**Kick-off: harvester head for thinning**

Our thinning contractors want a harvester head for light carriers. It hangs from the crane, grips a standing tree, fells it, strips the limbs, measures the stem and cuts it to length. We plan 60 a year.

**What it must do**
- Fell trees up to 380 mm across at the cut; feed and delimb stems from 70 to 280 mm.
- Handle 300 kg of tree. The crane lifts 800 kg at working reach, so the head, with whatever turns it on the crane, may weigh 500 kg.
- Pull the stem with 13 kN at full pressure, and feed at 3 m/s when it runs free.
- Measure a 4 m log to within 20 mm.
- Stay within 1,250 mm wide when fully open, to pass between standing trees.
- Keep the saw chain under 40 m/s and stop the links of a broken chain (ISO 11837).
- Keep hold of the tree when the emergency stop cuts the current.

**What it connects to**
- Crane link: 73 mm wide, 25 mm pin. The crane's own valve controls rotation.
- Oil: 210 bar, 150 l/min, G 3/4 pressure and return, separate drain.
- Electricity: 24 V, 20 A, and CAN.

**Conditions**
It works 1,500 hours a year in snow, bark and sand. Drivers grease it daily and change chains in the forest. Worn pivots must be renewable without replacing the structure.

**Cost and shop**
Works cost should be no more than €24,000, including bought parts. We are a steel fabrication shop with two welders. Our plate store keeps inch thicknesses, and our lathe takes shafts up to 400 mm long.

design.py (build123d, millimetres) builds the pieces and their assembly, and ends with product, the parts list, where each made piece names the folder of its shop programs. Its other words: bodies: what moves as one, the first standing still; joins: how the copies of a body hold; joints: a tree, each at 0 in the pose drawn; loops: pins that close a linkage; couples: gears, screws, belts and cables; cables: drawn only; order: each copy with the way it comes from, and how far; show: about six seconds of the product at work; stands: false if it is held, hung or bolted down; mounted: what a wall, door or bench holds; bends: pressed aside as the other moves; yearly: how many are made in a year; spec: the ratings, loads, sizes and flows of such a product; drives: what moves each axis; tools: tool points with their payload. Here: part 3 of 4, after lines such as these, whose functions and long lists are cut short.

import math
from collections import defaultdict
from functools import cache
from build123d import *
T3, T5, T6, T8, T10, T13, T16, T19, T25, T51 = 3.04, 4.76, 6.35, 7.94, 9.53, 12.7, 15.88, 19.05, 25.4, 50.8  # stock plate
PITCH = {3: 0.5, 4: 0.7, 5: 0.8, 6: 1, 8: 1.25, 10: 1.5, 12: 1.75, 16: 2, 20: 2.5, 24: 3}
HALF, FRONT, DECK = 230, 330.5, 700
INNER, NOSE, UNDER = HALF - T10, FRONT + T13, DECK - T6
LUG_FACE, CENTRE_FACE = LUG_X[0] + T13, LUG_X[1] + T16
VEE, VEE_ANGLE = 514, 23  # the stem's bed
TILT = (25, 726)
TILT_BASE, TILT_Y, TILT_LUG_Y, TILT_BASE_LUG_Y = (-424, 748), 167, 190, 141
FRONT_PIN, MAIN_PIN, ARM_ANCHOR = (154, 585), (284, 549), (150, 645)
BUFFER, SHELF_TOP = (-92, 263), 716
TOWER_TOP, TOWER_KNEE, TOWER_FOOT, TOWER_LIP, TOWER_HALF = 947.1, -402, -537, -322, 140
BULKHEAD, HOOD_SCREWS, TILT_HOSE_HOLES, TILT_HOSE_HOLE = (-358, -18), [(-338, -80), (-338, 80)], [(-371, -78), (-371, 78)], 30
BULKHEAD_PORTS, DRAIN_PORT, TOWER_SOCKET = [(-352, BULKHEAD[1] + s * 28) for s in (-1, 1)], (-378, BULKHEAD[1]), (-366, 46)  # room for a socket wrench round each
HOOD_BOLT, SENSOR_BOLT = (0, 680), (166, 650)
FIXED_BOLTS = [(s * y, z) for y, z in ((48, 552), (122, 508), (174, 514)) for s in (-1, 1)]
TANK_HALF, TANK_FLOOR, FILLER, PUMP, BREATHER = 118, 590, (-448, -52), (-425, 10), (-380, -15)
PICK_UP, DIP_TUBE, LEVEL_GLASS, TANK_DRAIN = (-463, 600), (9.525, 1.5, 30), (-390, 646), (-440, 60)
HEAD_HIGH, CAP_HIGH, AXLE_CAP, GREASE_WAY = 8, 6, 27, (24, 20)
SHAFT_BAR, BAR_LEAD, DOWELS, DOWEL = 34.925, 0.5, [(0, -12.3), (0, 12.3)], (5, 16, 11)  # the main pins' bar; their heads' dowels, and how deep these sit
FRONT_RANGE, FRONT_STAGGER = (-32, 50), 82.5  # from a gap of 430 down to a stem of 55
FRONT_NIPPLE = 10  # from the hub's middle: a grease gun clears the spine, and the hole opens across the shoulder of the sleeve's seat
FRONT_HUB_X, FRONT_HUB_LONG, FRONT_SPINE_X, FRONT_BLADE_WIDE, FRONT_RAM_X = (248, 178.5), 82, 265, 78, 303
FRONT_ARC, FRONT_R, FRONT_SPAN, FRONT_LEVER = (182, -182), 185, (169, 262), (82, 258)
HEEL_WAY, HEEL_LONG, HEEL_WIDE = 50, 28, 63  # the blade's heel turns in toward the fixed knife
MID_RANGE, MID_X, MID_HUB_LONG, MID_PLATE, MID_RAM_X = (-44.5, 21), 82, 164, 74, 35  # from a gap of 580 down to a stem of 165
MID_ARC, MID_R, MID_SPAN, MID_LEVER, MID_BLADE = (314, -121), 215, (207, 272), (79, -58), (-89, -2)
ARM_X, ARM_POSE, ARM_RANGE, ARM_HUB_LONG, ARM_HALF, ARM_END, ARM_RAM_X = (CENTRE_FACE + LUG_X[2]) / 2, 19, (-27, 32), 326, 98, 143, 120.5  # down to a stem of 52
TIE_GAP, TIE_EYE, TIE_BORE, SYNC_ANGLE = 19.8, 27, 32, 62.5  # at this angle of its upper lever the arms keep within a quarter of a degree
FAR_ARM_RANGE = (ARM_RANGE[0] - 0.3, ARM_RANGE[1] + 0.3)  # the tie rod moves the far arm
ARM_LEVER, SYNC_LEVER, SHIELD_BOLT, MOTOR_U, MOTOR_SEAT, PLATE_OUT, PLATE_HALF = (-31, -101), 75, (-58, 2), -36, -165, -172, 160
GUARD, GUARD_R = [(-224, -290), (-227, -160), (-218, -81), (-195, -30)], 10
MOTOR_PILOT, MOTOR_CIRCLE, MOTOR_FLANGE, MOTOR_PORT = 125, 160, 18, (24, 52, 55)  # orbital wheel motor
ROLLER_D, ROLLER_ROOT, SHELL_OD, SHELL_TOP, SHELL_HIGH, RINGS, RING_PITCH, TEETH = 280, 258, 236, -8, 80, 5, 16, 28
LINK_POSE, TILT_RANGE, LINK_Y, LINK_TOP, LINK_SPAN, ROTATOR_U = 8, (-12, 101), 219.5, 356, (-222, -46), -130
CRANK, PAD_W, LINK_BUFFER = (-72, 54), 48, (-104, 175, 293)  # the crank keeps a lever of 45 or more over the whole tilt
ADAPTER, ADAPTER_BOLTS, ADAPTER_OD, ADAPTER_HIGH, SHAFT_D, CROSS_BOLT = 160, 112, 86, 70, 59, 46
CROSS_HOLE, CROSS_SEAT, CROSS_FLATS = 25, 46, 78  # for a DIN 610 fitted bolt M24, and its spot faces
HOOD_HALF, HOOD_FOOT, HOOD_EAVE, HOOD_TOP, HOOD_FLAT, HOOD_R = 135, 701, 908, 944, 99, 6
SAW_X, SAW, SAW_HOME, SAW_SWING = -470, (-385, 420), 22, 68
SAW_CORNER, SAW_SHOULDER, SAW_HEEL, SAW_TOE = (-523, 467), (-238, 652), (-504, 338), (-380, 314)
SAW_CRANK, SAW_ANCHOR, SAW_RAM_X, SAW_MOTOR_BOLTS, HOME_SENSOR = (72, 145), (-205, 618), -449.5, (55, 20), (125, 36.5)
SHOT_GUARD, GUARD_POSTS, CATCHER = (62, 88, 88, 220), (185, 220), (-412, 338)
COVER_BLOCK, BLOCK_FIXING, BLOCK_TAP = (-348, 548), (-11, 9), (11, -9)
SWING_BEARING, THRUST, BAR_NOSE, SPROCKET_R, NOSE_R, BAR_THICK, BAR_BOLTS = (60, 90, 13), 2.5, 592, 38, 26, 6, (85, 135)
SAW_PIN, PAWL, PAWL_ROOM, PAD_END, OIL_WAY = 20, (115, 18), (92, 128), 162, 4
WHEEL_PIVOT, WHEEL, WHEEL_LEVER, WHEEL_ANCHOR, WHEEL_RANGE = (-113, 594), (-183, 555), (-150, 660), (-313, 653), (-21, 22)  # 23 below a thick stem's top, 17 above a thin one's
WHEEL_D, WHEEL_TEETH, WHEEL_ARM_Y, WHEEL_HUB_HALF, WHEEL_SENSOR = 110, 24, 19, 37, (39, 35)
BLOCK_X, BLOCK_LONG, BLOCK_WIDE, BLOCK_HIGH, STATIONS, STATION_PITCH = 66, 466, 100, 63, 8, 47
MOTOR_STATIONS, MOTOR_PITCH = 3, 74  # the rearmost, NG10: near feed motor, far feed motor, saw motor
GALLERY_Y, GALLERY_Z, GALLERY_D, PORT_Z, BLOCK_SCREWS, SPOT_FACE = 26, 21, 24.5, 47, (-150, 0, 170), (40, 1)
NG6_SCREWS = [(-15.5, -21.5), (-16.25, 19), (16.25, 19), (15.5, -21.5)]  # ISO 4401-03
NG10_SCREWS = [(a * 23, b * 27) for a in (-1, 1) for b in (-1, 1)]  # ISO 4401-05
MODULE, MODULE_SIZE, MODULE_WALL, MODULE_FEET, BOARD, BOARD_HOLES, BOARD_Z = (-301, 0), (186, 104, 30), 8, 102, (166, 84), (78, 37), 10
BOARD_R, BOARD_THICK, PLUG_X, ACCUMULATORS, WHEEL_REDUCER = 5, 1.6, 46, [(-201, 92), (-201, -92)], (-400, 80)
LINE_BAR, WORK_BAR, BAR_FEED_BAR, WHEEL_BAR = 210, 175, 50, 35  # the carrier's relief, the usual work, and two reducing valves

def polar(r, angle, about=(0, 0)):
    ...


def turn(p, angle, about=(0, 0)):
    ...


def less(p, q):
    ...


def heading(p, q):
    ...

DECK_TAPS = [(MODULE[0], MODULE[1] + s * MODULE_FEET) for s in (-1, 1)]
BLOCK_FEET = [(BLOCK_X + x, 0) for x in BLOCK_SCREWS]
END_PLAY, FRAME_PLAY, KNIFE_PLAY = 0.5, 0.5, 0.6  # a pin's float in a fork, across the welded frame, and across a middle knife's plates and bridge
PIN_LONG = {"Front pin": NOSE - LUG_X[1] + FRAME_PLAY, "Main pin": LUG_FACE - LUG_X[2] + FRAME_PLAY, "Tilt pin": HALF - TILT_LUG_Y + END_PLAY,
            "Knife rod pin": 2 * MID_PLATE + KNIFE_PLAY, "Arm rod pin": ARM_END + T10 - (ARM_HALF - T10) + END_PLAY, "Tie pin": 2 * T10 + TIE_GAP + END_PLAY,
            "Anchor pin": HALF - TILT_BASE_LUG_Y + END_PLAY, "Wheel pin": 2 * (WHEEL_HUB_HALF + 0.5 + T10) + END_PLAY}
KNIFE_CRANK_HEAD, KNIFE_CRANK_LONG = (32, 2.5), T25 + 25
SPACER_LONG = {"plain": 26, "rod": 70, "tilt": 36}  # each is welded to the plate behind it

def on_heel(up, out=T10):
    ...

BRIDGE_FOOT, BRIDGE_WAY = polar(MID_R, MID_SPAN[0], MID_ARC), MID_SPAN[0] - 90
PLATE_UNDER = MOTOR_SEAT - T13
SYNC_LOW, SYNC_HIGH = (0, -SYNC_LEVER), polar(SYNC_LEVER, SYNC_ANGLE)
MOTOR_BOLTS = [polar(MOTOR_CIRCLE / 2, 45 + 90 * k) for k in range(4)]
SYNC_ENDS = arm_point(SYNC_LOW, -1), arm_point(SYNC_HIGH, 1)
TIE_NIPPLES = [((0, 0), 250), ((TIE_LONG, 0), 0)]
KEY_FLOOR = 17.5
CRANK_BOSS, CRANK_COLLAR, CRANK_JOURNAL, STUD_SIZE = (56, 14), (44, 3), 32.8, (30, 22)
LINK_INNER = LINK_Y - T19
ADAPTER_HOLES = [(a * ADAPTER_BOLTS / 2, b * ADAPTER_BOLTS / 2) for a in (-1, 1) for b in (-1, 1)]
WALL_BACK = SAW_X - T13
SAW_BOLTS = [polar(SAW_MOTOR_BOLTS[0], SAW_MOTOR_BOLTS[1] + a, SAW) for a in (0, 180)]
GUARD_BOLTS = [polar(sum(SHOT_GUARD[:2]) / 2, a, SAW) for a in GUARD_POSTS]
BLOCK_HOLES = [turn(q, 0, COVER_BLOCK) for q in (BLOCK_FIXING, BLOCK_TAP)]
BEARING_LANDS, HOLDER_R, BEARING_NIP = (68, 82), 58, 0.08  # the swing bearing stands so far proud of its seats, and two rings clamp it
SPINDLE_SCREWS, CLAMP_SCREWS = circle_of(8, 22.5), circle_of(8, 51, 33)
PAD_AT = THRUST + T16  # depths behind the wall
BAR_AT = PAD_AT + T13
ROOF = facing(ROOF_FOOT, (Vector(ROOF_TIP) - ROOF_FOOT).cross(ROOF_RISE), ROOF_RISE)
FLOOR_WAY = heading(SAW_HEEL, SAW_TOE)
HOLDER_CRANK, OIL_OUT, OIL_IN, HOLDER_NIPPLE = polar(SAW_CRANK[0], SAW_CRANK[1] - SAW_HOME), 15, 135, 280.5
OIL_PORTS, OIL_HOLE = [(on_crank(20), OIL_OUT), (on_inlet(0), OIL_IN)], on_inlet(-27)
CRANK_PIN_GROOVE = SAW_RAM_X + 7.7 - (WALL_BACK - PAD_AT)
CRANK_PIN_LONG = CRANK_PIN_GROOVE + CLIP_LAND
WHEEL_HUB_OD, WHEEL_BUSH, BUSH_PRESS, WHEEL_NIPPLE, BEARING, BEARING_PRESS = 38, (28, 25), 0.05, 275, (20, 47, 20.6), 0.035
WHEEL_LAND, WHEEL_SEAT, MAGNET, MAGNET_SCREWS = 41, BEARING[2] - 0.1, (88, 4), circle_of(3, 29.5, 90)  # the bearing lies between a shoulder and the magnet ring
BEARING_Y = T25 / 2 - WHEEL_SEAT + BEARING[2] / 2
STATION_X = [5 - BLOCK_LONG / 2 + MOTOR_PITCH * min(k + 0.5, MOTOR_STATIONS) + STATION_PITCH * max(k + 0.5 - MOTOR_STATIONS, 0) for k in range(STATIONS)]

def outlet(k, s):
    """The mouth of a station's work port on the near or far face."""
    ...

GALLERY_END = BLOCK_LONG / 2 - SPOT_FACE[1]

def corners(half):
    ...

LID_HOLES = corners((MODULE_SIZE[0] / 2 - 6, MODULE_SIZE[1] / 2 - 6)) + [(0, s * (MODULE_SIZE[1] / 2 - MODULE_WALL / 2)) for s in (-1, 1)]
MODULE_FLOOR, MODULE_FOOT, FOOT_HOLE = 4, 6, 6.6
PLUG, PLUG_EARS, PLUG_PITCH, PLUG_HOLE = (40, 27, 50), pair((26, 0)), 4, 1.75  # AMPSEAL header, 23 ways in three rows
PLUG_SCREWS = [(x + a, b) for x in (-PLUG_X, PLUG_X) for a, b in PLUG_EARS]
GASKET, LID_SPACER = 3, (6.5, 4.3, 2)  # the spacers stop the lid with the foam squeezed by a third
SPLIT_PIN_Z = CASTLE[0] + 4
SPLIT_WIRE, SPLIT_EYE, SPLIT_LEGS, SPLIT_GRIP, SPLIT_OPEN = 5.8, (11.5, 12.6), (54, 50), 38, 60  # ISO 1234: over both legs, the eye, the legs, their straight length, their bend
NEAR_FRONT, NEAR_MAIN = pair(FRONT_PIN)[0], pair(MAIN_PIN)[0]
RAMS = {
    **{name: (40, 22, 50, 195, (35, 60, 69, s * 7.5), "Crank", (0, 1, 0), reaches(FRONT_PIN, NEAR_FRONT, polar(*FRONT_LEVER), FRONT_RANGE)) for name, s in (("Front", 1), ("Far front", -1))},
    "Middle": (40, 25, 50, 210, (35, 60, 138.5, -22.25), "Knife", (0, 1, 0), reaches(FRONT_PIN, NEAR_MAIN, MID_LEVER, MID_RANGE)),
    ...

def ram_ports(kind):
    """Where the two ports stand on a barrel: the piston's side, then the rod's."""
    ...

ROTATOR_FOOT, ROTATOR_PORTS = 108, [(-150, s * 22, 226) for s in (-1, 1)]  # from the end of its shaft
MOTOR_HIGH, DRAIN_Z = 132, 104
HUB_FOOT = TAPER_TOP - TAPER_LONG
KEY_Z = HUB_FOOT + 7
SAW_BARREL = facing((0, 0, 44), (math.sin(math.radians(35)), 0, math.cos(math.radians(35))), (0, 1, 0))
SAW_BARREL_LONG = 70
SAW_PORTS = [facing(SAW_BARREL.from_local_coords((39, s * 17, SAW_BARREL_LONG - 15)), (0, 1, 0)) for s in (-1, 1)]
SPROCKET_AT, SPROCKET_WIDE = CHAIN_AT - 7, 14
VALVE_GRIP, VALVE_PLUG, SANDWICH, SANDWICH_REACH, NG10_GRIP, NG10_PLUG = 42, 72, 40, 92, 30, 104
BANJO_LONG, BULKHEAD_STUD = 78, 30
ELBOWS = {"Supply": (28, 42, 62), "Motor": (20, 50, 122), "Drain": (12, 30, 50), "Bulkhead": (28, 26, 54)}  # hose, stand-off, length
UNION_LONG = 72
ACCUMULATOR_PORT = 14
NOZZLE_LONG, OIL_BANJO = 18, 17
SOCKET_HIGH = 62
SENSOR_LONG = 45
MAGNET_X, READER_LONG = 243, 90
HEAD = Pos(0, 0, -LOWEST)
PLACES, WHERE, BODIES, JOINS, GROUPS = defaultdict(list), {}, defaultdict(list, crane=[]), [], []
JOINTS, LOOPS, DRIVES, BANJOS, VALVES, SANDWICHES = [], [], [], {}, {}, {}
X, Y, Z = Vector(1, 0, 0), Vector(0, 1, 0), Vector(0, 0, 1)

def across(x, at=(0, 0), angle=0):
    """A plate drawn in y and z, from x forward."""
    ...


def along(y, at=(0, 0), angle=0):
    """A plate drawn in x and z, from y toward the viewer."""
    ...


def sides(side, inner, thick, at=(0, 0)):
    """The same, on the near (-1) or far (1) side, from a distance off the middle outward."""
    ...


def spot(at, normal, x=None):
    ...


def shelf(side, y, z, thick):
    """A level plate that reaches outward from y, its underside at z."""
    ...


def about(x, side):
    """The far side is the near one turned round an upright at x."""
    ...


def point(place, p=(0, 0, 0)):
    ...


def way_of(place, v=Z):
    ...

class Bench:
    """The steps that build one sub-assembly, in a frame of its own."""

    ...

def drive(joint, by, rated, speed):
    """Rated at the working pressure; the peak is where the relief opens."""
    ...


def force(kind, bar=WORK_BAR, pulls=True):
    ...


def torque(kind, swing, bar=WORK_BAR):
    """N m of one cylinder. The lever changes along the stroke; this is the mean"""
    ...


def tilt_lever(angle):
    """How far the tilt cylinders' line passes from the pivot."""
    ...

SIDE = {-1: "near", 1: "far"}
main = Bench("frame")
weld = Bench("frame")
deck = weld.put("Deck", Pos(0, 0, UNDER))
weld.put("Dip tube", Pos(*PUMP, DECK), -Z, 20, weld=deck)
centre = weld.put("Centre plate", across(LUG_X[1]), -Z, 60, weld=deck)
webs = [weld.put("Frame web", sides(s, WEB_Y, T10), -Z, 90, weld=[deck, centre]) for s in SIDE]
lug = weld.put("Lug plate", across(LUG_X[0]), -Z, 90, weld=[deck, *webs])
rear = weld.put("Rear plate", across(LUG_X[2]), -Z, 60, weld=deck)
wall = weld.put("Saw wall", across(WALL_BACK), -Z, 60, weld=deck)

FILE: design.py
trough = weld.put("Oil trough", across(SAW_X), -Z, 200, weld=[deck, rear, wall])
weld.put("Tank boss", spot((LEVEL_GLASS[0], TANK_HALF, LEVEL_GLASS[1]), Y), travel=20, weld=trough)
weld.put("Tank boss", spot((*TANK_DRAIN, TANK_FLOOR), -Z), travel=20, weld=trough)
weld.put("Wheel anchor", along(WHEEL_ARM_Y + T13, WHEEL_ANCHOR), -Z, 100, weld=deck)
arm_lugs = {}
for s in SIDE:
    weld.put("Deck rib", sides(s, TILT_BASE_LUG_Y, T10), -Z, 250, weld=[deck, rear, wall])
    inner = CENTRE_FACE - PIN_LONG["Anchor pin"] + END_PLAY - ARM_X
    arm_lugs[s] = weld.put("Arm lug", about(ARM_X, s) * across(inner, ARM_ANCHOR), -Z, 100, weld=deck)
    weld.put("Wheel lug", sides(s, WHEEL_HUB_HALF + 0.5, T10, WHEEL_PIVOT), -Z, 100, weld=deck)
    weld.put("Plain spacer", about(MID_X, s) * across(CENTRE_FACE - MID_X, NEAR_FRONT), -Z, 300, weld=centre if s < 0 else lug)
weld.put("Small collar", about(ARM_X, 1) * across(CENTRE_FACE - ARM_X, ARM_ANCHOR), -Z, 250, weld=rear)  # the other arm's anchor pin has its flat against a web
for s in SIDE:
    weld.put("Keel strip", Pos(0, 0, VEE) * Rot(-s * VEE_ANGLE, 0, 0) * shelf(s, 0, 0, T10), -Z, 100, weld=[lug, centre, rear])
plates = {s: weld.put("Side plate", sides(s, INNER, T10), Z, 200, weld=[deck, lug, centre, rear, wall, arm_lugs[-s]]) for s in SIDE}
nose = weld.put("Front plate", across(FRONT), travel=40, weld=[deck, *plates.values(), *webs])
weld.put("Hood ledge", across(NOSE), travel=20, weld=nose)
for q in (FILLER, PUMP, BREATHER, WHEEL_REDUCER):
    weld.put("Tank boss", Pos(*q, DECK), travel=20, weld=deck)
cheeks = []
for s in SIDE:
    weld.put("Big collar", across(NOSE, (s * FRONT_PIN[0], FRONT_PIN[1])), travel=20, weld=nose)
    weld.put("Big collar", across(LUG_FACE, (s * MAIN_PIN[0], MAIN_PIN[1])), travel=20, weld=lug)
    weld.put("Tilt collar", spot((TILT[0], s * HALF, TILT[1]), Y * s, Z), travel=20, weld=plates[s])
    weld.put("Tilt lug", sides(s, TILT_LUG_Y, T10, TILT), Z, 100, weld=deck)
    anchor = weld.put("Anchor lug", sides(s, TILT_BASE_LUG_Y, T10, TILT_BASE), Z, 100, weld=deck)
    weld.put("Small collar", spot((TILT_BASE[0], s * TILT_BASE_LUG_Y, TILT_BASE[1]), -Y * s, X), travel=20, weld=anchor)
    weld.put("Tilt spacer", sides(s, INNER - SPACER_LONG["tilt"], SPACER_LONG["tilt"], TILT_BASE), Z, 100, weld=plates[s])
    weld.put("Buffer shelf", shelf(s, HALF, SHELF_TOP - T8, T8), Y * s, 100, weld=plates[s])
    cheeks.append(weld.put("Tower cheek", sides(s, INNER - T10, T10), Z, 300, weld=[deck, plates[s]]))
    weld.put("Tower rib", sides(s, INNER, T5), Y * s, 20, weld=cheeks[-1])
tower = weld.put("Tower back", along(0), Z, 300, weld=[deck, *cheeks])
for s in SIDE:
    weld.put("Hose ear", sides(s, 100, T8), Z, 100, weld=tower)
floor = weld.put("Saw floor", Pos(0, *SAW_HEEL) * Rot(FLOOR_WAY, 0, 0) * Pos(0, 0, -T6), -Z, 40, weld=wall)
strap = weld.put("Saw strap", across(0), X, 250, weld=floor)
weld.put("Saw roof", ROOF.location, travel=60, weld=[wall, plates[-1], strap])
SPINDLE = spot((WALL_BACK, *SAW), -X, Y)
weld.put("Saw spindle", SPINDLE, travel=20, weld=wall)
for piece, q in (("Cover post", CATCHER), *(("Guard post", q) for q in GUARD_BOLTS)):
    weld.put(piece, spot((WALL_BACK, *q), -X), travel=20, weld=wall)
rim = weld.put("Saw rim", across(WALL_BACK - T51), -X, 150, weld=[wall, deck])
weld.put("Saw cover", across(WALL_BACK - T51 - T8), -X, 150, weld=[rim, deck, plates[1]])
main.add("frame", weld, Z, 100)
main.put("Level glass", spot((LEVEL_GLASS[0], TANK_HALF + T10, LEVEL_GLASS[1]), Y, X), travel=12, then=-Z * 300)
main.put("Filler plug", spot((*TANK_DRAIN, TANK_FLOOR - T10), -Z), travel=200)

# measuring wheel
arm = Bench("measuring arm")
plate = arm.put("Wheel arm", along(WHEEL_ARM_Y + T13, WHEEL_PIVOT))
hub_at = along(WHEEL_HUB_HALF, WHEEL_PIVOT, WHEEL_NIPPLE)
tube = arm.put("Wheel hub", hub_at, travel=70, weld=plate)
axle = arm.put("Wheel axle", along(BEARING_Y, WHEEL), travel=30, weld=plate)
for s in SIDE:
    arm.put("Wheel bush", spot((WHEEL_PIVOT[0], s * (WHEEL_HUB_HALF - 0.5 - WHEEL_BUSH[1]), WHEEL_PIVOT[1]), Y * s), travel=30, press=tube)
arm.nipple(hub_at * Pos(0, 0, WHEEL_HUB_HALF), WHEEL_HUB_OD / 2)
wheel = Bench("measuring wheel", spot((WHEEL[0], -T25 / 2, WHEEL[1]), Y, X))
rim = wheel.put("Measuring wheel")
wheel.put("Bearing outer ring", Pos(0, 0, T25 - WHEEL_SEAT), travel=30, press=rim)
wheel.put("Bearing inner ring", Pos(0, 0, T25 - WHEEL_SEAT), body="measuring arm", same=True, press=axle)
magnet_at = T25 - WHEEL_SEAT + BEARING[2]
wheel.put("Wheel magnet", Pos(0, 0, magnet_at), travel=10)
for q in MAGNET_SCREWS:
    wheel.put("Magnet screw", Pos(*q, magnet_at + MAGNET[1]), travel=15)
arm.add("measuring wheel", wheel, -Y, 35)
arm.cap("Axle cap", along(BEARING_Y - BEARING[2] / 2, WHEEL))
sensor = polar(*WHEEL_SENSOR, WHEEL)
arm.put("Length sensor", spot((sensor[0], WHEEL_ARM_Y - 0.7, sensor[1]), Y), travel=20)
arm.put("Sensor nut", spot((sensor[0], WHEEL_ARM_Y + T13, sensor[1]), Y), travel=35)
main.add("measuring arm", arm, (-50, 0, -8), 51, -Y * 400)
main.swung((WHEEL_PIVOT[0], 0, WHEEL_PIVOT[1]), Y, WHEEL_RANGE[1] - 1)
main.pin("Wheel pin", along(-WHEEL_HUB_HALF - 0.5 - T10, WHEEL_PIVOT), "Small cap")
main.hinge("measuring arm", "frame", (WHEEL_PIVOT[0], 0, WHEEL_PIVOT[1]), Y, WHEEL_RANGE)
main.hinge("measuring wheel", "measuring arm", (WHEEL[0], 0, WHEEL[1]), Y)
ram_y = WHEEL_ARM_Y - 8
drive("measuring arm", main.ram("Wheel", "wheel", (WHEEL_ANCHOR[0], ram_y, WHEEL_ANCHOR[1]), (WHEEL_LEVER[0], ram_y, WHEEL_LEVER[1]), Y, "measuring arm", (-2, -7, 0), 44, [-Z * 70, -Y * 400]),
      torque("Wheel", WHEEL_RANGE, WHEEL_BAR), 60)
for q, body in ((WHEEL_ANCHOR, "frame"), (WHEEL_LEVER, "measuring arm")):
    main.put("Wheel screw", spot((q[0], WHEEL_ARM_Y, q[1]), -Y), travel=40, body=body, then=[-Z * 30, -Y * 400])

# the link and the tilt cylinders go on while the deck is bare
for s in SIDE:
    main.put("Tilt buffer", Pos(BUFFER[0], s * BUFFER[1], SHELF_TOP), travel=30)
    main.put("Buffer nut", spot((BUFFER[0], s * BUFFER[1], SHELF_TOP - T8), -Z), travel=22)
LINK = Pos(TILT[0], 0, TILT[1]) * Rot(0, LINK_POSE, 0)
on_stud = lambda s, z: spot((CRANK[0], s * (LINK_INNER - CRANK_BOSS[1] + z), CRANK[1]), Y * s)
link = Bench("link", LINK)
top = link.put("Link top", Pos(ROTATOR_U, 0, LINK_TOP - T19))
legs, bosses = {}, {}
for s in SIDE:
    legs[s] = link.put("Link leg", sides(s, LINK_INNER, T19), Y * s, 40, weld=top)
    link.put("Link pad", shelf(s, LINK_Y, PAD_W, T10), Y * s, 40, weld=legs[s])
    bosses[s] = link.put("Crank boss", on_stud(s, 0), -Y * s, 30, weld=legs[s])
    link.put("Buffer lug", Pos(LINK_BUFFER[0] - T10 / 2, 0, 0) * Rot(0, 0, 90 - 90 * s) * across(-T10 / 2, LINK_BUFFER[1:]), X, 80, weld=[top, legs[s]])
for s in SIDE:
    link.put("Link sleeve", sides(s, LINK_INNER, T19), Y * s, 30, press=legs[s])
    link.put("Link stud", on_stud(s, 0), -Y * s, 60, press=[bosses[s], legs[s]])
    link.put("Link buffer", across(LINK_BUFFER[0], (s * LINK_BUFFER[1], LINK_BUFFER[2])), travel=30)
    link.put("Link buffer nut", spot((LINK_BUFFER[0] - T10, s * LINK_BUFFER[1], LINK_BUFFER[2]), -X), travel=20)
main.add("link", link, Z, 450)
upper = main.moved("link", LINK)
for s in SIDE:
    at = spot((TILT[0], s * HALF, TILT[1]), Y * s, Z)
    main.pin("Tilt pin", at, "Big cap")
    main.put("Grease nipple", at * Pos(0, 0, HEAD_HIGH), travel=10)
for s in SIDE:  # a cylinder is slid onto its crank with its base raised, then swung down between the lugs
    base, (crank_x, crank_z) = (TILT_BASE[0], s * TILT_Y, TILT_BASE[1]), turn(CRANK, -LINK_POSE, TILT)
    parts = main.ram("Tilt", SIDE[s] + " tilt", base, (crank_x, s * TILT_Y, crank_z), Y, "link", -Y * s, 70, X * 900)
    main.swung((crank_x, 0, crank_z), Y, 9)
    upper.cap("Big cap", on_stud(s, -CRANK_COLLAR[1] - CRANK_JOURNAL) * Rot(180, 0, 0))
    main.pin("Anchor pin", spot((TILT_BASE[0], s * TILT_BASE_LUG_Y, TILT_BASE[1]), -Y * s, X), "Small cap", (900, 0, 130))
drive("tilt", parts, round(2 * force("Tilt", pulls=False) * min(map(tilt_lever, TILT_RANGE)) / 1000, -1), 75)

# on the deck, from the rear forward: oil pump, control module, accumulators and valves
for piece, q in (("Oil pump", PUMP), ("Wheel reducer", WHEEL_REDUCER), ("Breather", BREATHER)):
    main.put(piece, Pos(*q, DECK + T10), travel=15, then=X * 900)
main.put("Filler plug", Pos(*FILLER, DECK + T10), travel=300)
ON_MODULE = Pos(*MODULE, DECK) * Rot(0, 0, 90)
module, card = Bench("frame", ON_MODULE), Bench("frame", ON_MODULE)
module.put("Module box")
board = card.put("Module board", Pos(0, 0, BOARD_Z))
for x in (-PLUG_X, PLUG_X):
    card.put("Module plug", Pos(x, 0, BOARD_Z + BOARD_THICK), travel=10, solder=board)
module.add("board", card, Z, 30)
for q in corners(BOARD_HOLES):
    module.put("Board screw", Pos(*q, BOARD_Z + BOARD_THICK), travel=30)
module.put("Module gasket", Pos(0, 0, MODULE_SIZE[2]), travel=40)
for q in LID_HOLES + PLUG_SCREWS:
    module.put("Lid spacer", Pos(*q, MODULE_SIZE[2]), travel=40)
module.put("Module lid", Pos(0, 0, MODULE_SIZE[2] + LID_SPACER[2]), travel=40)
for q in LID_HOLES + PLUG_SCREWS:
    module.put("Lid screw", Pos(*q, MODULE_SIZE[2] + LID_SPACER[2] + T6), travel=30)
main.add("module", module, Z, 20, X * 800)
for q in DECK_TAPS:
    main.put("Module screw", Pos(*q, DECK + MODULE_FOOT), travel=350)
for q in ACCUMULATORS:
    main.put("Accumulator", Pos(*q, DECK), travel=300)
    main.put("Deck nut", spot((*q, UNDER), -Z), travel=400)
valves = Bench("frame", Pos(BLOCK_X, 0, DECK))
valves.put("Valve block")
NEAR_FEED, FAR_FEED, SAW_MOTOR, TILTING, SAW_FEED, FRONT_KNIVES, MIDDLE_KNIVES, ROLLER_ARMS = range(STATIONS)
for k, x in enumerate(STATION_X):
    for s in SIDE:
        BANJOS[k, s] = valves.put("Motor banjo" if k < MOTOR_STATIONS else "Cylinder banjo", spot(outlet(k, s), Y * s, Z), travel=20)
    if k < MOTOR_STATIONS:
        VALVES[k] = valves.put("Saw valve" if k == SAW_MOTOR else "Feed valve", Pos(x, 0, BLOCK_HIGH), travel=30)
        for a, b in NG10_SCREWS:
            valves.put("Valve screw", Pos(x + a, b, BLOCK_HIGH + NG10_GRIP), travel=95)
    else:
        SANDWICHES[k] = valves.put({TILTING: "Tilt holder", SAW_FEED: "Bar reducer"}.get(k, "Grip reducer"), Pos(x, 0, BLOCK_HIGH), travel=30)
        VALVES[k] = valves.put("Tilt valve" if k == TILTING else "Valve", Pos(x, 0, BLOCK_HIGH + SANDWICH), travel=30)
        for a, b in NG6_SCREWS:
            valves.put("Long valve screw", Pos(x + a, b, BLOCK_HIGH + SANDWICH + VALVE_GRIP), travel=95)
for s in SIDE:
    valves.put("Gallery plug", spot((GALLERY_END, s * GALLERY_Y, GALLERY_Z), X), travel=20)
    valves.elbow("Supply", spot((-GALLERY_END, s * GALLERY_Y, GALLERY_Z), -X, Z))
main.add("valves", valves, Z, 20, X * 620)
for q in BLOCK_FEET:
    main.put("Block screw", spot((*q, UNDER), -Z), travel=25)

# saw motor
motor = [main.put("Saw motor case", across(SAW_X, SAW), travel=56, then=(0, 200, -200)), main.put("Saw motor shaft", across(SAW_X, SAW), body="saw sprocket", same=True)]
main.swung((SAW_X, *SAW), X, 55)
drive("saw sprocket", motor, 26, 48000)  # 80 l/min: 8000 rpm, and 36 m/s of chain
for q in SAW_BOLTS:
    main.put("Saw motor screw", across(SAW_X + 14, q), travel=30)
for port in SAW_PORTS:
    main.put("Motor union", across(SAW_X, SAW) * port.location, travel=15, then=(300, -120, 0))
main.put("Proximity sensor", across(WALL_BACK - 1, polar(*HOME_SENSOR, SAW)), travel=20)
main.put("Sensor nut", across(SAW_X, polar(*HOME_SENSOR, SAW)), travel=40)

# the middle knives' cylinders, each slid in rod first; they hang on the front pins
MID_END = turn(MID_LEVER, 0, NEAR_MAIN)
MID_PULL = Vector(0, *less(FRONT_PIN, MID_END)).normalized()
middle_rams = {s: main.moved("frame", about(MID_X, s)).ram("Middle", side + " middle", (-MID_RAM_X, *FRONT_PIN), (-MID_RAM_X, *MID_END), X, side + " middle knife", (0, 5, 1), 550, eye=False)
               for s, side in SIDE.items()}

# front knives, lifted in from below
for s, side in SIDE.items():
    name, back = side + " front knife", FRONT_STAGGER * (s > 0)
    knife, pivot, spine_x = Bench(name), (s * FRONT_PIN[0], FRONT_PIN[1]), FRONT_SPINE_X - back
    on_knife = lambda q: (-s * (q[0] + NEAR_FRONT[0]), q[1] + NEAR_FRONT[1])
    hub_at = across(FRONT_HUB_X[s > 0] + FRONT_HUB_LONG / 2, pivot, 90 - 40 * s)
    spine = knife.put("Front spine", about(spine_x + T25 / 2, s) * across(-T25 / 2, NEAR_FRONT))
    tube = knife.put("Front hub", hub_at, travel=90, weld=spine)
    blade = knife.put("Front blade", across(spine_x, on_knife(FRONT_ARC), FRONT_SPAN[0] if s < 0 else 180 - FRONT_SPAN[1]), travel=40, weld=spine)
    outward = Vector(0, *polar(1, 90 - s * HEEL_WAY))
    knife.put("Front heel", spot((spine_x, *on_knife(on_heel(HEEL_LONG / 2, 0))), outward, X.cross(outward)), X, 80, weld=[spine, blade])
    knife.sleeves(tube, hub_at, FRONT_HUB_LONG, FRONT_NIPPLE)
    if s > 0:
        knife.put("Magnet ring", across(MAGNET_X, pivot), travel=30, glue=tube)
    crank, x = on_knife(polar(*FRONT_LEVER)), FRONT_RAM_X - back
    knife.put("Knife crank pin", spot((spine_x, *crank), -X), travel=60, press=spine)
    parts = knife.ram("Front" if s < 0 else "Far front", side + " front", (x, -pivot[0], pivot[1]), (x, *crank), X, name, X, 80)
    knife.cap("Small cap", across(spine_x + KNIFE_CRANK_LONG, crank))
    if s < 0:
        main.put("Angle reader", spot((FRONT, *SENSOR_BOLT), -X), -Z, 250)
        main.put("Reader washer", across(NOSE, SENSOR_BOLT), travel=10)
        main.put("Reader screw", across(NOSE + 3, SENSOR_BOLT), travel=35)
    main.add(name, knife, -Z, 450)
    knife.hinge(name, "frame", (x, *pivot), X * -s, FRONT_RANGE)
    drive(name, parts, torque("Front", FRONT_RANGE), 90)
for s in SIDE:
    main.put("Front pin", across(NOSE, (s * FRONT_PIN[0], FRONT_PIN[1])), travel=PIN_LONG["Front pin"] + 10)


def middle_knife(s):
    """It is welded, given its rod eye and slid in from its side; the piston rod is turned into the eye."""
    name, frame = SIDE[s] + " middle knife", about(MID_X, s)
    knife = Bench(name, frame)
    on = lambda x, at=(0, 0), angle=0: across(x, NEAR_MAIN) * Pos(*at) * Rot(0, 0, angle)
    tube = knife.put("Middle hub", on(0, angle=205))
    spine = knife.put("Middle spine", on(-MID_PLATE), -X, 30, weld=tube)
    blade = knife.put("Middle blade", on(MID_BLADE[0], MID_ARC, MID_SPAN[0]), -X, 110, weld=spine)
    bridge = knife.put("Middle bridge", on(0, BRIDGE_FOOT, BRIDGE_WAY) * Rot(-90, 0, 0) * Rot(180, 0, 0) * Pos(0, 0, -T10), X, 130, weld=[spine, blade])
    cheek_plate = knife.put("Middle cheek", on(MID_PLATE - T13), travel=30, weld=[tube, bridge])
    knife.put("Grey collar", on(MID_PLATE, MID_LEVER, 46), travel=20, weld=cheek_plate)
    knife.put("Rod spacer", on(MID_PLATE - T13 - SPACER_LONG["rod"], MID_LEVER), MID_PULL, 100, weld=cheek_plate)
    knife.sleeves(tube, on(0, angle=205), MID_HUB_LONG)
    knife.eye("Middle", middle_rams[s][1], SIDE[s] + " middle rod", -X, 150)
    knife.pin("Knife rod pin", on(MID_PLATE, MID_LEVER, 46), "Small cap")
    main.add(name, knife, way_of(frame, -MID_PULL), 500)
    knife.hinge(name, "frame", (0, *NEAR_MAIN), X, MID_RANGE)
    drive(name, middle_rams[s], torque("Middle", MID_RANGE), 70)


def roller_arm(s):
    """It comes with its cylinder, motor and roller; the near one brings the tie rod."""
    name, spinner, frame, slope = SIDE[s] + " roller arm", SIDE[s] + " feed roller", about(ARM_X, s), heading(*SYNC_ENDS)
    pose = frame * Pos(0, *NEAR_MAIN) * Rot(ARM_POSE, 0, 0)
    arm = Bench(name, pose)
    tube = arm.put("Arm hub", across(0, angle=120))
    seat, fork = Pos(0, MOTOR_U, PLATE_UNDER), ARM_HALF - T10 - TIE_GAP
    tie_at = spot((s * ARM_HALF, *(SYNC_HIGH if s > 0 else SYNC_LOW)), X * s, Y)
    arm.put("Tie lever", across(-fork) if s < 0 else across(fork - T10, angle=SYNC_ANGLE + 90), X * s, 120, weld=tube)
    cheeks = [arm.put("Arm cheek", across(-ARM_HALF), -X, 90, weld=tube), arm.put("Arm ear cheek" if s > 0 else "Arm cheek", across(ARM_HALF - T10), travel=90, weld=tube)]
    arm.put("Grey collar", tie_at, travel=20, weld=cheeks[s > 0])
    end_plate = arm.put("Arm end plate", across(ARM_END), travel=40, weld=tube)
    deck_plate = arm.put("Motor plate", seat, -Z, 130, weld=[*cheeks, end_plate])
    guard = arm.put("Arm guard", across(0), -Y, 40, weld=cheeks)
    wings = [arm.put("Arm wing", along(PLATE_OUT + T8, (x, GUARD[0][1])), -Z, 40, weld=[deck_plate, plate]) for x, plate in zip((6 - PLATE_HALF, ARM_HALF), cheeks)]
    arm.put("Arm sole", Pos(0, MOTOR_U, GUARD[0][1] - T10), -Z, 30, weld=[guard, *wings, *cheeks])
    for e, plate in zip((-1, 1), cheeks):
        arm.put("Arm shield", across(ARM_HALF if e > 0 else -ARM_HALF - T5), -Y, 200, weld=plate)
        arm.put("Shield screw", spot((e * (ARM_HALF + T5), *SHIELD_BOLT), X * e), travel=20)
    arm.put("Grey collar", across(ARM_END + T10, ARM_LEVER), travel=20, weld=end_plate)
    arm.sleeves(tube, across(0, angle=120), ARM_HUB_LONG)
    anchor = turn(less(ARM_ANCHOR, NEAR_MAIN), -ARM_POSE)
    pull = Vector(0, *less(anchor, ARM_LEVER)).normalized()
    parts = arm.ram("Arm", SIDE[s] + " arm", (ARM_RAM_X, *anchor), (ARM_RAM_X, *ARM_LEVER), X, name, pull, 100)
    arm.pin("Arm rod pin", across(ARM_END + T10, ARM_LEVER), "Small cap")
    if s < 0:
        tie = Bench("tie rod", pose * across(-fork - (TIE_GAP + T19) / 2, SYNC_LOW, slope - ARM_POSE))
        bar = tie.put("Tie rod")
        for q, angle in TIE_NIPPLES:
            tie.put("Tie sleeve", Pos(*q) * Rot(0, 0, angle), travel=25, press=bar)
            tie.nipple(Pos(*q, T19 / 2), TIE_EYE, angle)
        arm.add("tie rod", tie, Y, 80)
        arm.pin("Tie pin", tie_at, "Small cap")
    motor = [arm.put("Feed motor case", seat, -Z, 160), arm.put("Feed motor shaft", seat, body=spinner, same=True)]
    for q in MOTOR_BOLTS:
        arm.put("Motor screw", seat * spot((*q, -MOTOR_FLANGE), -Z), travel=35)
    for e in (-1, 1):
        arm.elbow("Motor", seat * spot((e * MOTOR_PORT[0], -MOTOR_PORT[1], MOTOR_PORT[2]), -Y, Z), Z * 250)
    arm.elbow("Drain", seat * spot((0, -MOTOR_PORT[1], DRAIN_Z), -Y, Z), Z * 250)
    arm.put("Roller key", seat * Pos(KEY_FLOOR, 0, KEY_Z), X, 20, spinner)
    roller = Bench(spinner, pose * seat)
    boss = roller.put("Roller hub", Pos(0, 0, HUB_FOOT))
    web = roller.put("Roller disc", Pos(0, 0, SHELL_TOP - SHELL_HIGH + 1), travel=40, weld=boss)
    shell = roller.put("Roller shell", Pos(0, 0, SHELL_TOP - SHELL_HIGH), travel=40, weld=web)
    for k in range(RINGS):
        roller.put("Roller ring", Pos(0, 0, SHELL_TOP - 3 - T8 - k * RING_PITCH) * Rot(0, 0, k * 180 / TEETH), -Z, 110, weld=shell)
    arm.add(spinner, roller, -Z, 200)
    arm.put("Roller washer", seat * Pos(0, 0, HUB_FOOT - T8), -Z, 60, spinner)
    arm.put("Roller nut", seat * spot((0, 0, HUB_FOOT - T8), -Z, X), travel=50, body=spinner)
    arm.put("Split pin", seat * spot((SPLIT_GRIP / 2, 0, HUB_FOOT - T8 - SPLIT_PIN_Z), X, Y), travel=SPLIT_LEGS[0] + 5, body=spinner)
    main.add(name, arm, Vector(0, *polar(1, slope + 180)) if s < 0 else way_of(pose, -pull), 700)
    arm.hinge(name, "frame", (0, 0, 0), X, ARM_RANGE if s < 0 else FAR_ARM_RANGE)
    arm.hinge(spinner, name, (0, MOTOR_U, PLATE_UNDER), Z * -s)
    drive(name, parts, torque("Arm", FAR_ARM_RANGE), 60)
    drive(spinner, motor, 780, 1350)  # 71 l/min each: 3.2 m/s, and 13.6 kN from both at the peak
    return pose * tie_at


def main_pin(s):
    at, unit = across(LUG_FACE, (s * MAIN_PIN[0], MAIN_PIN[1])), Bench("frame")
    bar = unit.put("Main pin", at)
    for q in DOWELS:
        unit.put("Dowel", at * Pos(*q, -DOWEL[2]), travel=15, press=bar)
    unit.put("Pin head", at, travel=10)
    unit.put("Head screw", at * Pos(0, 0, T10), travel=25)
    main.add(SIDE[s] + " main pin", unit, X, PIN_LONG["Main pin"] + 10)
    main.cap("Big cap", at * Pos(0, 0, -PIN_LONG["Main pin"]) * Rot(180, 0, 0))


for s in SIDE:
    middle_knife(s)
    tie_at = roller_arm(s)
    main_pin(s)
    main.pin("Anchor pin", about(ARM_X, s) * across(CENTRE_FACE - ARM_X, ARM_ANCHOR), "Small cap")
for s in SIDE:  # the arms' cylinders have passed these
    main.cap("Big cap", spot((NOSE - PIN_LONG["Front pin"], s * FRONT_PIN[0], FRONT_PIN[1]), -X), (0, s * 400, 120))
main.moved("far roller arm", tie_at).pin("Tie pin", Location(), "Small cap")
tie_x = ARM_X - ARM_HALF + T10 + TIE_GAP / 2
main.hinge("tie rod", "near roller arm", (tie_x, *SYNC_ENDS[0]), X, (-40, 40))
LOOPS.append({"between": ["tie rod", "far roller arm"], "at": point(HEAD, (tie_x, *SYNC_ENDS[1])), "axis": [1, 0, 0]})

# fixed knife, welded in short runs from each side in turn, so that it stays straight
knife = Bench("frame")
base = knife.put("Knife base", across(NOSE))
knife.put("Fixed blade", across(NOSE + T10), travel=20, weld=base)
main.add("fixed knife", knife, X, 30)
for q in FIXED_BOLTS:
    main.put("Knife washer", across(NOSE + T10, q), travel=10)
    main.put("Knife screw", across(NOSE + T10 + 2, q), travel=30)

# saw cylinder, bar, chain and hatch
behind = lambda depth, at=SAW, angle=SAW_HOME: across(WALL_BACK - depth, at, angle)
REARWARD, crank = Rot(0, 180, 0), polar(*SAW_CRANK, SAW)
outward = Vector(0, *less(crank, SAW_ANCHOR)).normalized()
drive("saw bar", main.ram("Saw", "saw", (SAW_RAM_X, *SAW_ANCHOR), (SAW_RAM_X, *crank), X, "saw bar", outward, 420), torque("Saw", (0, SAW_SWING), BAR_FEED_BAR), 60)
main.put("Saw anchor screw", across(SAW_X, SAW_ANCHOR), travel=53, then=-Z * 300)
main.put("Saw anchor nut", spot((WALL_BACK, *SAW_ANCHOR), -X), travel=80)
holder = Bench("saw bar", behind(PAD_AT))
carrier = holder.put("Bar holder")
holder.put("Bar pad", Pos(0, 0, -T13), -Z, 20, weld=carrier)
holder.put("Saw crank pin", Pos(*HOLDER_CRANK) * Rot(0, 0, OIL_OUT), travel=25, weld=carrier)
holder.put("Swing outer ring", Pos(0, 0, -BEARING_NIP), -Z, 20)
holder.put("Swing inner ring", Pos(0, 0, -BEARING_NIP), body="frame", same=True)
holder.put("Bearing clamp", Pos(0, 0, -BEARING_NIP) * REARWARD, travel=20)
for q in CLAMP_SCREWS:
    holder.put("Clamp screw", Pos(*q, -BEARING_NIP - T8) * REARWARD, travel=25)
holder.nipple(Pos(0, 0, SWING_BEARING[2] / 2), HOLDER_R, HOLDER_NIPPLE)
for q, angle in OIL_PORTS:
    holder.put("Oil union", spot((*q, T16 / 2), polar(1, angle), Z), travel=10)
holder.put("Tension pawl", Pos(*PAWL, -T13), -Z, 20)
holder.put("Tension screw", spot((PAD_END, PAWL[1], -T13 / 2), X, Y), travel=65)
main.add("bar holder", holder, -X, 80)
main.put("Spindle cap", SPINDLE * Pos(0, 0, PAD_AT + BEARING_NIP), travel=40)
for q in SPINDLE_SCREWS:
    main.put("Clamp screw", SPINDLE * Pos(*q, PAD_AT + BEARING_NIP + T8), travel=45)
main.put("Small circlip", behind(PAD_AT - CRANK_PIN_GROOVE - 0.05, crank), travel=8, body="saw bar", then=outward * 150)
main.put("Oil banjo", behind(PAD_AT - CRANK_PIN_LONG, crank, 0), travel=9.5, body="saw bar", then=outward * 150)
main.put("Saw bar", behind(BAR_AT + BAR_THICK), -X, 8, "saw bar", then=(0, *polar(400, SAW_HOME - 90)))
main.put("Nose sprocket", behind(BAR_AT + BAR_THICK - 2) * Pos(BAR_NOSE, 0), body="nose sprocket", same=True)
main.put("Bar clamp", behind(BAR_AT + BAR_THICK + T5), -X, 30, "saw bar")
for x in BAR_BOLTS:
    main.put("Bar screw", behind(BAR_AT + BAR_THICK + T5) * spot((x, 0, 0), -Z), travel=30, body="saw bar")
main.put("Saw sprocket", behind(SPROCKET_AT + SPROCKET_WIDE, angle=0), -X, 30, "saw sprocket")
main.moved("saw sprocket", behind(SPROCKET_AT + SPROCKET_WIDE) * REARWARD).cap("Axle cap", Location())
main.put("Saw chain", behind(BAR_AT + BAR_THICK + 1), body="saw bar")
main.in_place("wound")
main.hinge("saw bar", "frame", (WALL_BACK, *SAW), -X, (0, SAW_SWING))
main.hinge("saw sprocket", "frame", (WALL_BACK, *SAW), -X)
main.hinge("nose sprocket", "saw bar", (WALL_BACK, *polar(BAR_NOSE, SAW_HOME, SAW)), -X)
main.put("Cover block", spot((WALL_BACK, *COVER_BLOCK), -X, -Y), travel=60)
main.put("Cover block screw", behind(T51, BLOCK_HOLES[0]) * REARWARD, travel=65)
hatch = Bench("frame")
sheet = hatch.put("Saw hatch", behind(T51 + T10, (0, 0), 0))
hatch.put("Shot guard", behind(T51, angle=0), travel=20, weld=sheet)
main.add("saw hatch", hatch, -X, 60)
for piece, places in (("Cover screw", GUARD_BOLTS), ("Post screw", (CATCHER, BLOCK_HOLES[1]))):
    for q in places:
        main.put(piece, behind(T51 + T10, q) * REARWARD, travel=55)

# the tower's connections to the crane, and the hood
drain = main.put("Drain banjo", spot((*DRAIN_PORT, TOWER_TOP), -Z, X), travel=BULKHEAD_STUD + 2, then=(150, 0, 0))
main.put("Drain nut", Pos(*DRAIN_PORT, TOWER_TOP + T6), travel=30)
for q in BULKHEAD_PORTS:
    main.put("Bulkhead elbow", spot((*q, TOWER_TOP), -Z, X), travel=BULKHEAD_STUD + 2, then=(100, 0, 0))
    main.put("Bulkhead nut", Pos(*q, TOWER_TOP + T6), travel=30)
main.put("Tower socket", Pos(*TOWER_SOCKET, TOWER_TOP + T6), travel=30)
hood = Bench("frame")
shell = hood.put("Hood shell", across(0))
hood.put("Hood nose", along(0), X, 40, weld=shell)
for q in HOOD_SCREWS:
    hood.put("Hood nut", Pos(*q, HOOD_TOP - T13), -Z, 30, weld=shell)
main.add("hood", hood, X, 850)
main.put("Hood washer", across(NOSE + 0.1 + T3, HOOD_BOLT), travel=10)
main.put("Hood bolt", across(NOSE + 2.6 + T3, HOOD_BOLT), travel=25)
for q in HOOD_SCREWS:
    main.put("Hood screw", Pos(*q, TOWER_TOP + T6), travel=25)

# adapter and rotator
STACK = Pos(ROTATOR_U, 0, LINK_TOP)
adapter = Bench("link", LINK * STACK)
flange = adapter.put("Adapter flange")
adapter.put("Adapter sleeve", Pos(0, 0, T16), travel=20, weld=flange)
upper.add("adapter", adapter, Z, 30)
for q in ADAPTER_HOLES:
    upper.put("Adapter screw", STACK * Pos(*q, T16), travel=40)
ROTATOR = STACK * Pos(0, 0, T16 + 4)
rotator = [upper.put("Rotator case", ROTATOR, travel=80, body="crane"), upper.put("Rotator shaft", ROTATOR, same=True)]
upper.put("Cross bolt", STACK * spot((CROSS_FLATS / 2, 0, T16 + CROSS_BOLT), X), travel=115)
upper.put("Cross nut", STACK * spot((-CROSS_FLATS / 2, 0, T16 + CROSS_BOLT), -X), travel=40)
JOINTS[:0] = [{"name": "rotator", "type": "hinge", "on": "crane", "moves": "link", "at": point(upper.frame * ROTATOR), "axis": way_of(upper.frame), "range": [-180, 180]},
              {"name": "tilt", "type": "hinge", "on": "link", "moves": "frame", "at": point(HEAD, (TILT[0], 0, TILT[1])), "axis": [0, -1, 0], "range": list(TILT_RANGE)}]
drive("rotator", rotator, 900, 150)

# ---------------------------------------------------------------- hoses and wires
OWNER = {copy: body for body, copies in BODIES.items() for copy in copies}


def end(copy, at, way):
    """Where a line leaves a copy, in that copy's own coordinates."""
    return [OWNER[copy], point(WHERE[copy], tuple(at)), way_of(WHERE[copy], Vector(way).normalized())]


def free(at, way, body="frame"):
    return [body, point(HEAD, at), way_of(HEAD, Vector(way).normalized())]


def banjo(station, side, out, angle):
    """At 0 the hose leaves upward, at 180 down through the deck."""
    way = polar(1, angle)
    return end(BANJOS[station, side], (*polar(13.5 if station < MOTOR_STATIONS else 9.5, angle), out), way)


def sleeve(copy):
    """The crimped end of an elbow or union."""
    if "union" in copy:
        return end(copy, (0, 0, UNION_LONG), Z)
    _, out, long = ELBOWS[copy.split()[0]]
    return end(copy, (long, 0, out), X)


def port(barrel, k, way=None):
    """On a cylinder's port, from above or from the side."""
    kind = barrel.split(" barrel")[0]
    side, at = Vector(RAMS[kind][6]), ram_ports(kind)[k]
    return end(barrel, at + way * 11 - side * 8, way) if way else end(barrel, at, side)


def tapping(copy, angle, z):
    """A port in the side of an accumulator's block, a line valve or the pump."""
    return end(copy, (*polar(20, angle), z), polar(1, angle))


def coil(station):
    return end(SANDWICHES[station], (0, -SANDWICH_REACH, SANDWICH / 2), -Y)


def wrap(side, way):
    """The lower end of the wrapping round a tilt cylinder's two hoses."""
    return free((-374, side * TILT_Y, 912), way)


def pole(plug, k):
    """A lead of the near (1) or far (2) plug."""
    return end(f"Module plug-{plug}", (10 * (k % 4 - 1.5), 8 * (k // 4 - 1), PLUG[2]), Z)


def line(d, start, finish, *points, carried=0):
    """A hose or wire through points of the head; the last few of them are carried by the body that it ends on."""
    places = [Vector(start[1]), *(Vector(point(HEAD, q)) for q in points), Vector(finish[1])]
    ways = [((b - a).normalized() + (c - b).normalized()).normalized() for a, b, c in zip(places, places[1:], places[2:])]
    between = [[finish[0] if k >= len(points) - carried else start[0], list(places[k + 1]), list(way)] for k, way in enumerate(ways)]
    return {"d": d, "finish": "black rubber", "through": [start, *between, [*finish[:2], [-v for v in finish[2]]]]}


# Oil: 142 l/min at 210 bar from the carrier's pressure-controlled pump, by the pressure, return and drain hoses of the bundle. The carrier's own valve works the rotator.
#   Valves from the rear: near feed motor, far feed motor, saw motor, tilt, saw bar, front knives, middle knives, roller arms with measuring wheel.
#   The roller arms and the measuring wheel each have an accumulator on their closing side, so that they ride over knots.
# 24 V, 20 A: from the carrier's fuse through its emergency stop and door switch, with CAN, in one cable of the bundle to the tower's socket, and on to the module's far plug.
#   The stop cuts this rail and the spools spring back: knives and arms keep their grip only until oil leaks past the spools, the counterbalance valve holds the tilt, rollers and bar stand, the chain runs out.
#   Nineteen high-side outputs, each limited to 2.8 A, behind one master switch, so that neither a chafed wire nor one failed driver moves anything; twelve at most, 13 A, are on at once.
#   Near plug: the feed valves (four coils, 1.5 A), the saw valve (1.5 A), the tilt and saw bar valves (four coils, 1.25 A), the tilt's float (0.6 A).
#   Far plug: the valves of the front knives, middle knives and roller arms (six coils, 1.25 A) and their three grip reducers (0.6 A).
#   Each valve's coils return through a shunt, for current control.
# 24 V, 0.3 A, fused on the board: the length sensor (two channels, on a quadrature counter), the saw-home switch and the diameter sensor (analogue), all at the near plug.
# 5 V and 3.3 V, 0.1 A, from the board's regulators: CAN transceiver and controller.
BUNDLE, GATHERED = (*BULKHEAD, 992), (-402, 1078)  # where its wrapping begins, and where the hoses lie together in it
CABLES = [
    line(65, free(BUNDLE, (-1, 0, 3)), free((-700, -25, 2000), (-1, 0, 0.6), "crane"), (-550, -25, 1168), (-860, -25, 1178), (-1170, -25, 1343), (-1440, -25, 1680), (-1380, -25, 2000), (-1050, -25, 2110), carried=5),  # wrapped bundle
    *[line(28, end(f"Bulkhead elbow-{k}", (0, 0, -BULKHEAD_STUD), -Z), free((GATHERED[0], BULKHEAD[1] + s * 15, GATHERED[1]), (1, s * 0.2, -0.9))) for k, s in enumerate(SIDE, 1)],  # pressure and return, into the bundle
    line(12, end(drain, (0, 0, -BULKHEAD_STUD), -Z), free((GATHERED[0] - 12, BULKHEAD[1], GATHERED[1] - 12), (1, 0, -1))),  # drain
    line(10, end("Tower socket-1", (0, 0, SOCKET_HIGH), Z), free((-420, -4, 1100), (1, 1, -1))),  # 24 V and CAN
    *[line(40, end("Rotator case-1", q, -Z), free((-410, q[1], 1480), (1, 0, -4), "crane"), (-178, q[1], 1290), (-262, q[1], 1226), (-355, q[1], 1300)) for q in ROTATOR_PORTS],  # rotator
    *[line(28, free((*q, TOWER_TOP), (1, 0, 5)), wrap(s, (1, 0, 5)), (-354, s * 122, 1002)) for s, q in zip(SIDE, TILT_HOSE_HOLES)],  # wrapped pairs to the tilt cylinders
    *[line(12, wrap(s, -Z), sleeve(f"Tilt union-{k}")) for k, s in enumerate(SIDE, 1)],
    *[line(12, wrap(s, (1, 0, -3)), sleeve(f"Drain elbow-{k}"), (-310, s * TILT_Y, 848)) for k, s in enumerate(SIDE, 1)],
    line(6, *[end(f"Oil union-{k}", (0, 0, NOZZLE_LONG), Z) for k in (1, 2)]),  # chain oil, past the swing bearing
    line(28, sleeve("Bulkhead elbow-1"), sleeve("Supply elbow-1"), (-248, -44, 906), (-215, -37, 865)),  # pressure
    line(28, sleeve("Bulkhead elbow-2"), sleeve("Supply elbow-2"), (-248, 12, 906), (-215, 17, 865)),  # return
    line(20, banjo(NEAR_FEED, -1, 26, 180), sleeve("Motor elbow-2"), (-127, -103, 675), (-161, -396, 595)),  # near feed motor, forward
    line(20, banjo(NEAR_FEED, 1, 56, 210), sleeve("Motor elbow-1"), (-154, 94, 700), (-165, 63, 679), (-179, -13, 680), (-174, -217, 629), (-202, -332, 630), (-207, -409, 572), carried=1),  # near feed motor, back
    line(20, banjo(FAR_FEED, 1, 26, 210), sleeve("Motor elbow-3"), (-100, 106, 682), (-162, 395, 593), carried=1),  # far feed motor, forward
    line(20, banjo(FAR_FEED, -1, 40, 210), sleeve("Motor elbow-4"), (-25, -46, 658), (-94, 73, 647), (-195, 268, 652), (-206, 401, 583), carried=1),  # far feed motor, back
    line(20, banjo(SAW_MOTOR, -1, 40, 150), sleeve("Motor union-1"), (-52, -107, 671), (-175, -135, 630), (-360, -298, 613)),  # saw motor, pressure
    line(20, banjo(SAW_MOTOR, 1, 56, 240), sleeve("Motor union-2"), (-57, 65, 685), (-76, -23, 644), (-86, -66, 621), (-132, -141, 595), (-187, -200, 597), (-304, -304, 632)),  # saw motor, return
    line(12, banjo(FRONT_KNIVES, 1, 20, 150), port("Front barrel-1", 1), (208, 70, 703)),  # near front knife, close
    line(12, banjo(FRONT_KNIVES, -1, 34, 240), port("Front barrel-1", 0), (251, -53, 679)),  # near front knife, open
    line(12, banjo(FRONT_KNIVES, 1, 62, 210), port("Far front barrel-1", 1)),  # far front knife, close
    line(12, banjo(FRONT_KNIVES, -1, 62, 180), port("Far front barrel-1", 0), (182, -110, 710)),  # far front knife, open
    line(12, banjo(MIDDLE_KNIVES, 1, 34, 210), port("Middle barrel-1", 1), (189, 81, 704), carried=1),  # near middle knife, close
    line(12, banjo(MIDDLE_KNIVES, -1, 48, 210), port("Middle barrel-1", 0, -Z), (233, -88, 696), (159, -51, 641), (131, 58, 594), carried=1),  # near middle knife, open
    line(12, banjo(MIDDLE_KNIVES, 1, 62, 240), port("Middle barrel-2", 1), (165, 112, 698), (118, 48, 619), carried=1),  # far middle knife, close
    line(12, banjo(MIDDLE_KNIVES, -1, 48, 120), port("Middle barrel-2", 0), (131, -80, 655), carried=1),  # far middle knife, open
    line(12, banjo(ROLLER_ARMS, 1, 34, 210), port("Arm barrel-1", 1, X), (213, 75, 686), (138, 25, 665), (1, -80, 674), (-55, -178, 658), (-63, -179, 582), carried=1),  # near roller arm, close
    line(12, banjo(ROLLER_ARMS, -1, 20, 120), port("Arm barrel-1", 0, -Z), (202, -96, 705), (162, -79, 678), (95, -20, 655), (15, 49, 652)),  # near roller arm, open
    line(12, banjo(ROLLER_ARMS, 1, 62, 210), port("Arm barrel-2", 1), (138, 84, 704), (-38, 89, 676)),  # far roller arm, close
    line(12, banjo(ROLLER_ARMS, -1, 62, 180), port("Arm barrel-2", 0, X), (204, -108, 670), (72, -107, 651), (-97, -93, 628), (-175, -27, 600), carried=1),  # far roller arm, open
    line(12, banjo(SAW_FEED, -1, 20, 120), port("Saw barrel-1", 1, X), (54, -81, 680), (-26, -119, 649), (-116, -219, 619), (-160, -279, 606), (-238, -382, 586), (-349, -402, 569), (-423, -395, 542), carried=1),  # saw bar, out
    line(12, banjo(SAW_FEED, 1, 20, 180), port("Saw barrel-1", 0, X), (104, 57, 681), (40, -12, 664), (-40, -94, 653), (-139, -151, 623), (-251, -208, 623), (-385, -337, 595)),  # saw bar, home
    line(12, banjo(TILTING, -1, 71, 0), free((-371, -67, TOWER_TOP), -Z), (25, -126, 839), (-148, -115, 855)),  # near tilt cylinder, up
    line(12, banjo(TILTING, 1, 58, 0), free((-371, -81, TOWER_TOP), -Z), (-13, 94, 831), (-182, 63, 851), (-354, -71, 885)),  # near tilt cylinder, down
    line(12, banjo(TILTING, -1, 58, 0), free((-371, 67, TOWER_TOP), -Z), (41, -103, 839), (-157, -46, 887), (-299, 32, 877)),  # far tilt cylinder, up
    line(12, banjo(TILTING, 1, 58, 330), free((-371, 81, TOWER_TOP), -Z), (-156, 125, 868), (-306, 92, 879)),  # far tilt cylinder, down
    line(10, end(drain, (*polar(9.5, 30), 56), polar(1, 30)), sleeve("Drain elbow-3"), (-325, -53, 876), (-245, -127, 689), (-236, -166, 652), (-228, -323, 674), (-208, -392, 654), carried=1),  # near feed motor, drain
    line(10, end(drain, (*polar(9.5, -30), 70), polar(1, -30)), sleeve("Drain elbow-4"), (-314, 27, 847), (-271, 70, 790), (-252, 99, 745), (-233, 142, 674), (-215, 399, 650), (-221, 404, 566)),  # far feed motor, drain

    line(10, end(drain, (0, 0, BANJO_LONG), Z), end("Saw motor case-1", SAW_BARREL.from_local_coords((0, 0, SAW_BARREL_LONG)), SAW_BARREL.z_dir), (-319, -84, 784), (-256, -138, 653), (-276, -174, 577), (-327, -288, 460)),  # saw motor, drain
    line(8, banjo(ROLLER_ARMS, 1, 34, 180), tapping("Accumulator-2", 45, ACCUMULATOR_PORT), (42, -6, 637), (-84, -66, 646)),  # roller arms, accumulator
    line(8, banjo(ROLLER_ARMS, 1, 62, 270), tapping("Wheel reducer-1", 0, 45), (159, 114, 859), (59, 116, 853), (-279, 76, 825)),  # wheel reducer, in
    line(8, tapping("Wheel reducer-1", 270, 14), tapping("Accumulator-1", 225, ACCUMULATOR_PORT), (-275, 18, 761)),  # wheel reducer, out
    line(8, tapping("Accumulator-1", 180, ACCUMULATOR_PORT), port("Wheel barrel-1", 1, X), (-302, 123, 689), (-253, 82, 608), (-173, 43, 615), carried=1),  # measuring wheel, press
    line(8, banjo(ROLLER_ARMS, -1, 48, 120), port("Wheel barrel-1", 0), (200, -123, 723), (-40, -109, 695), (-167, -75, 657)),  # measuring wheel, lift
    line(8, tapping("Wheel reducer-1", 0, 30), end(drain, (*polar(9.5, 270), 42), polar(1, 270)), (-348, 72, 759)),  # wheel reducer, relief
    line(8, end("Oil pump-1", (0, 0, 72), Z), banjo(SAW_FEED, -1, 72, 60), (-352, 32, 846), (-224, 48, 877), (-77, -8, 879), (70, -109, 829)),  # oil pump, drive
    line(6, tapping("Oil pump-1", 45, 50), end("Oil banjo-1", (*polar(6, 0), 13), polar(1, 0)), (-301, -116, 742), (-307, -132, 685), (-324, -172, 672), (-330, -200, 660), (-357, -248, 619), (-407, -304, 552), carried=1),  # chain oil
    line(10, pole(2, 3), end("Tower socket-1", (0, 0, -8), -Z)),  # 24 V and CAN
    line(5, pole(1, 0), end(VALVES[NEAR_FEED], (0, 0, NG10_PLUG), Z), (-254, -32, 847)),  # near feed valve
    line(5, pole(1, 1), end(VALVES[FAR_FEED], (0, 0, NG10_PLUG), Z), (-172, -64, 862)),  # far feed valve
    line(5, pole(1, 2), end(VALVES[SAW_MOTOR], (0, 0, NG10_PLUG), Z), (-178, -9, 855), (-92, -5, 886)),  # saw motor valve
    line(5, pole(1, 3), end(VALVES[TILTING], (0, -10, VALVE_PLUG), Z), (-246, -39, 807), (-175, -54, 858), (-73, -23, 887), (19, -12, 904)),  # tilt valve
    line(5, pole(1, 4), end(VALVES[SAW_FEED], (0, -10, VALVE_PLUG), Z), (-234, -74, 822), (-91, -69, 858), (40, -42, 894)),  # saw bar valve
    line(5, pole(2, 0), end(VALVES[FRONT_KNIVES], (0, 40, VALVE_PLUG), Z), (-236, 46, 826), (-60, 43, 892), (83, 46, 903)),  # front knives' valve
    line(5, pole(2, 1), end(VALVES[MIDDLE_KNIVES], (0, 40, VALVE_PLUG), Z), (-130, 72, 842), (78, 54, 885)),  # middle knives' valve
    line(5, pole(2, 2), end(VALVES[ROLLER_ARMS], (-10, 20, VALVE_PLUG - 6), -X), (-224, 54, 852), (74, 37, 884), (188, 6, 913)),  # roller arms' valve
    line(4, pole(1, 5), coil(TILTING), (-275, -51, 807), (-202, -71, 853), (-111, -88, 853), (84, -118, 836)),  # tilt float coil
    line(4, pole(2, 4), coil(FRONT_KNIVES), (-192, -11, 777), (-151, -69, 851), (-86, -64, 854), (42, -114, 833), (136, -128, 796)),  # front knives' grip coil
    line(4, pole(2, 5), coil(MIDDLE_KNIVES), (-261, 15, 809), (-192, -23, 839), (-116, -76, 864), (0, -102, 863), (92, -106, 839), (186, -115, 798)),  # middle knives' grip coil
    line(4, pole(2, 6), coil(ROLLER_ARMS), (-236, 21, 790), (-120, -75, 847), (46, -85, 847), (184, -112, 826)),  # roller arms' grip coil
    line(4, pole(1, 6), end("Length sensor-1", (0, 0, SENSOR_LONG), Z), (-241, 36, 761), (-152, 61, 687)),  # length sensor
    line(4, pole(1, 7), end("Proximity sensor-1", (0, 0, SENSOR_LONG), Z), (-262, -55, 780), (-242, -119, 693), (-251, -122, 646), (-276, -138, 609), (-407, -225, 517)),  # saw home sensor
    line(4, pole(1, 11), end("Angle reader-1", (0, 0, READER_LONG), Z), (-251, 11, 780), (-209, 54, 736), (-92, 62, 724), (113, 115, 662), (200, 124, 625)),  # diameter sensor
]

# ---------------------------------------------------------------- pieces
RED, GREY, YELLOW, BLACK, DARK, ZINC = "#dc2410 paint", "#a3adb6 paint", "#f5b700 paint", "#15161a paint", "blackened steel", "zinc steel"
S355, WEAR, TEMPERED = "structural steel S355", "wear steel 450 HB", "alloy steel 42CrMo4"
ALUMINIUM, FOAM = "aluminium 6061-T6", "foam"  # closed-cell NBR sponge
PIECES = {}


def made(names, material, finish):
    PIECES.update({name: {"folder": name.lower().replace(" ", "_"), "material": material, "finish": finish} for name in names.split(", ")})


def thread(male, size, start, end):
    d, pitch = size if isinstance(size, tuple) else (size, PITCH[size])
    return {"male": male, "d": d, "pitch": pitch, "from": list(start), "to": list(end)}


def stub(size, long=11):
    return [thread(True, size, (0, 0, 0), (0, 0, -long))]


def bought(name, text, finish=ZINC, grams=None, threads=None, material="steel"):
    PIECES[name] = {"bought": text, "finish": finish, **({"material": material, "grams": grams} if grams else {}), **({"threads": threads} if threads else {})}


made("Deck, Deck rib, Tank boss, Cover post, Guard post, Lug plate, Centre plate, Rear plate, Frame web, Saw wall, Oil trough, Dip tube, Arm lug, Wheel lug, Small collar, Side plate, Front plate, "
     "Hood ledge, Wheel anchor, Big collar, Tilt collar, Tilt lug, Anchor lug, Plain spacer, Tilt spacer, Buffer shelf, Tower cheek, Tower rib, Tower back, Hose ear, Saw floor, Saw strap, Saw roof, "
     "Saw spindle, Saw rim, Saw cover, Saw hatch, Shot guard, Knife base, Adapter flange, Adapter sleeve", S355, RED)
made("Keel strip, Fixed blade", WEAR, RED)
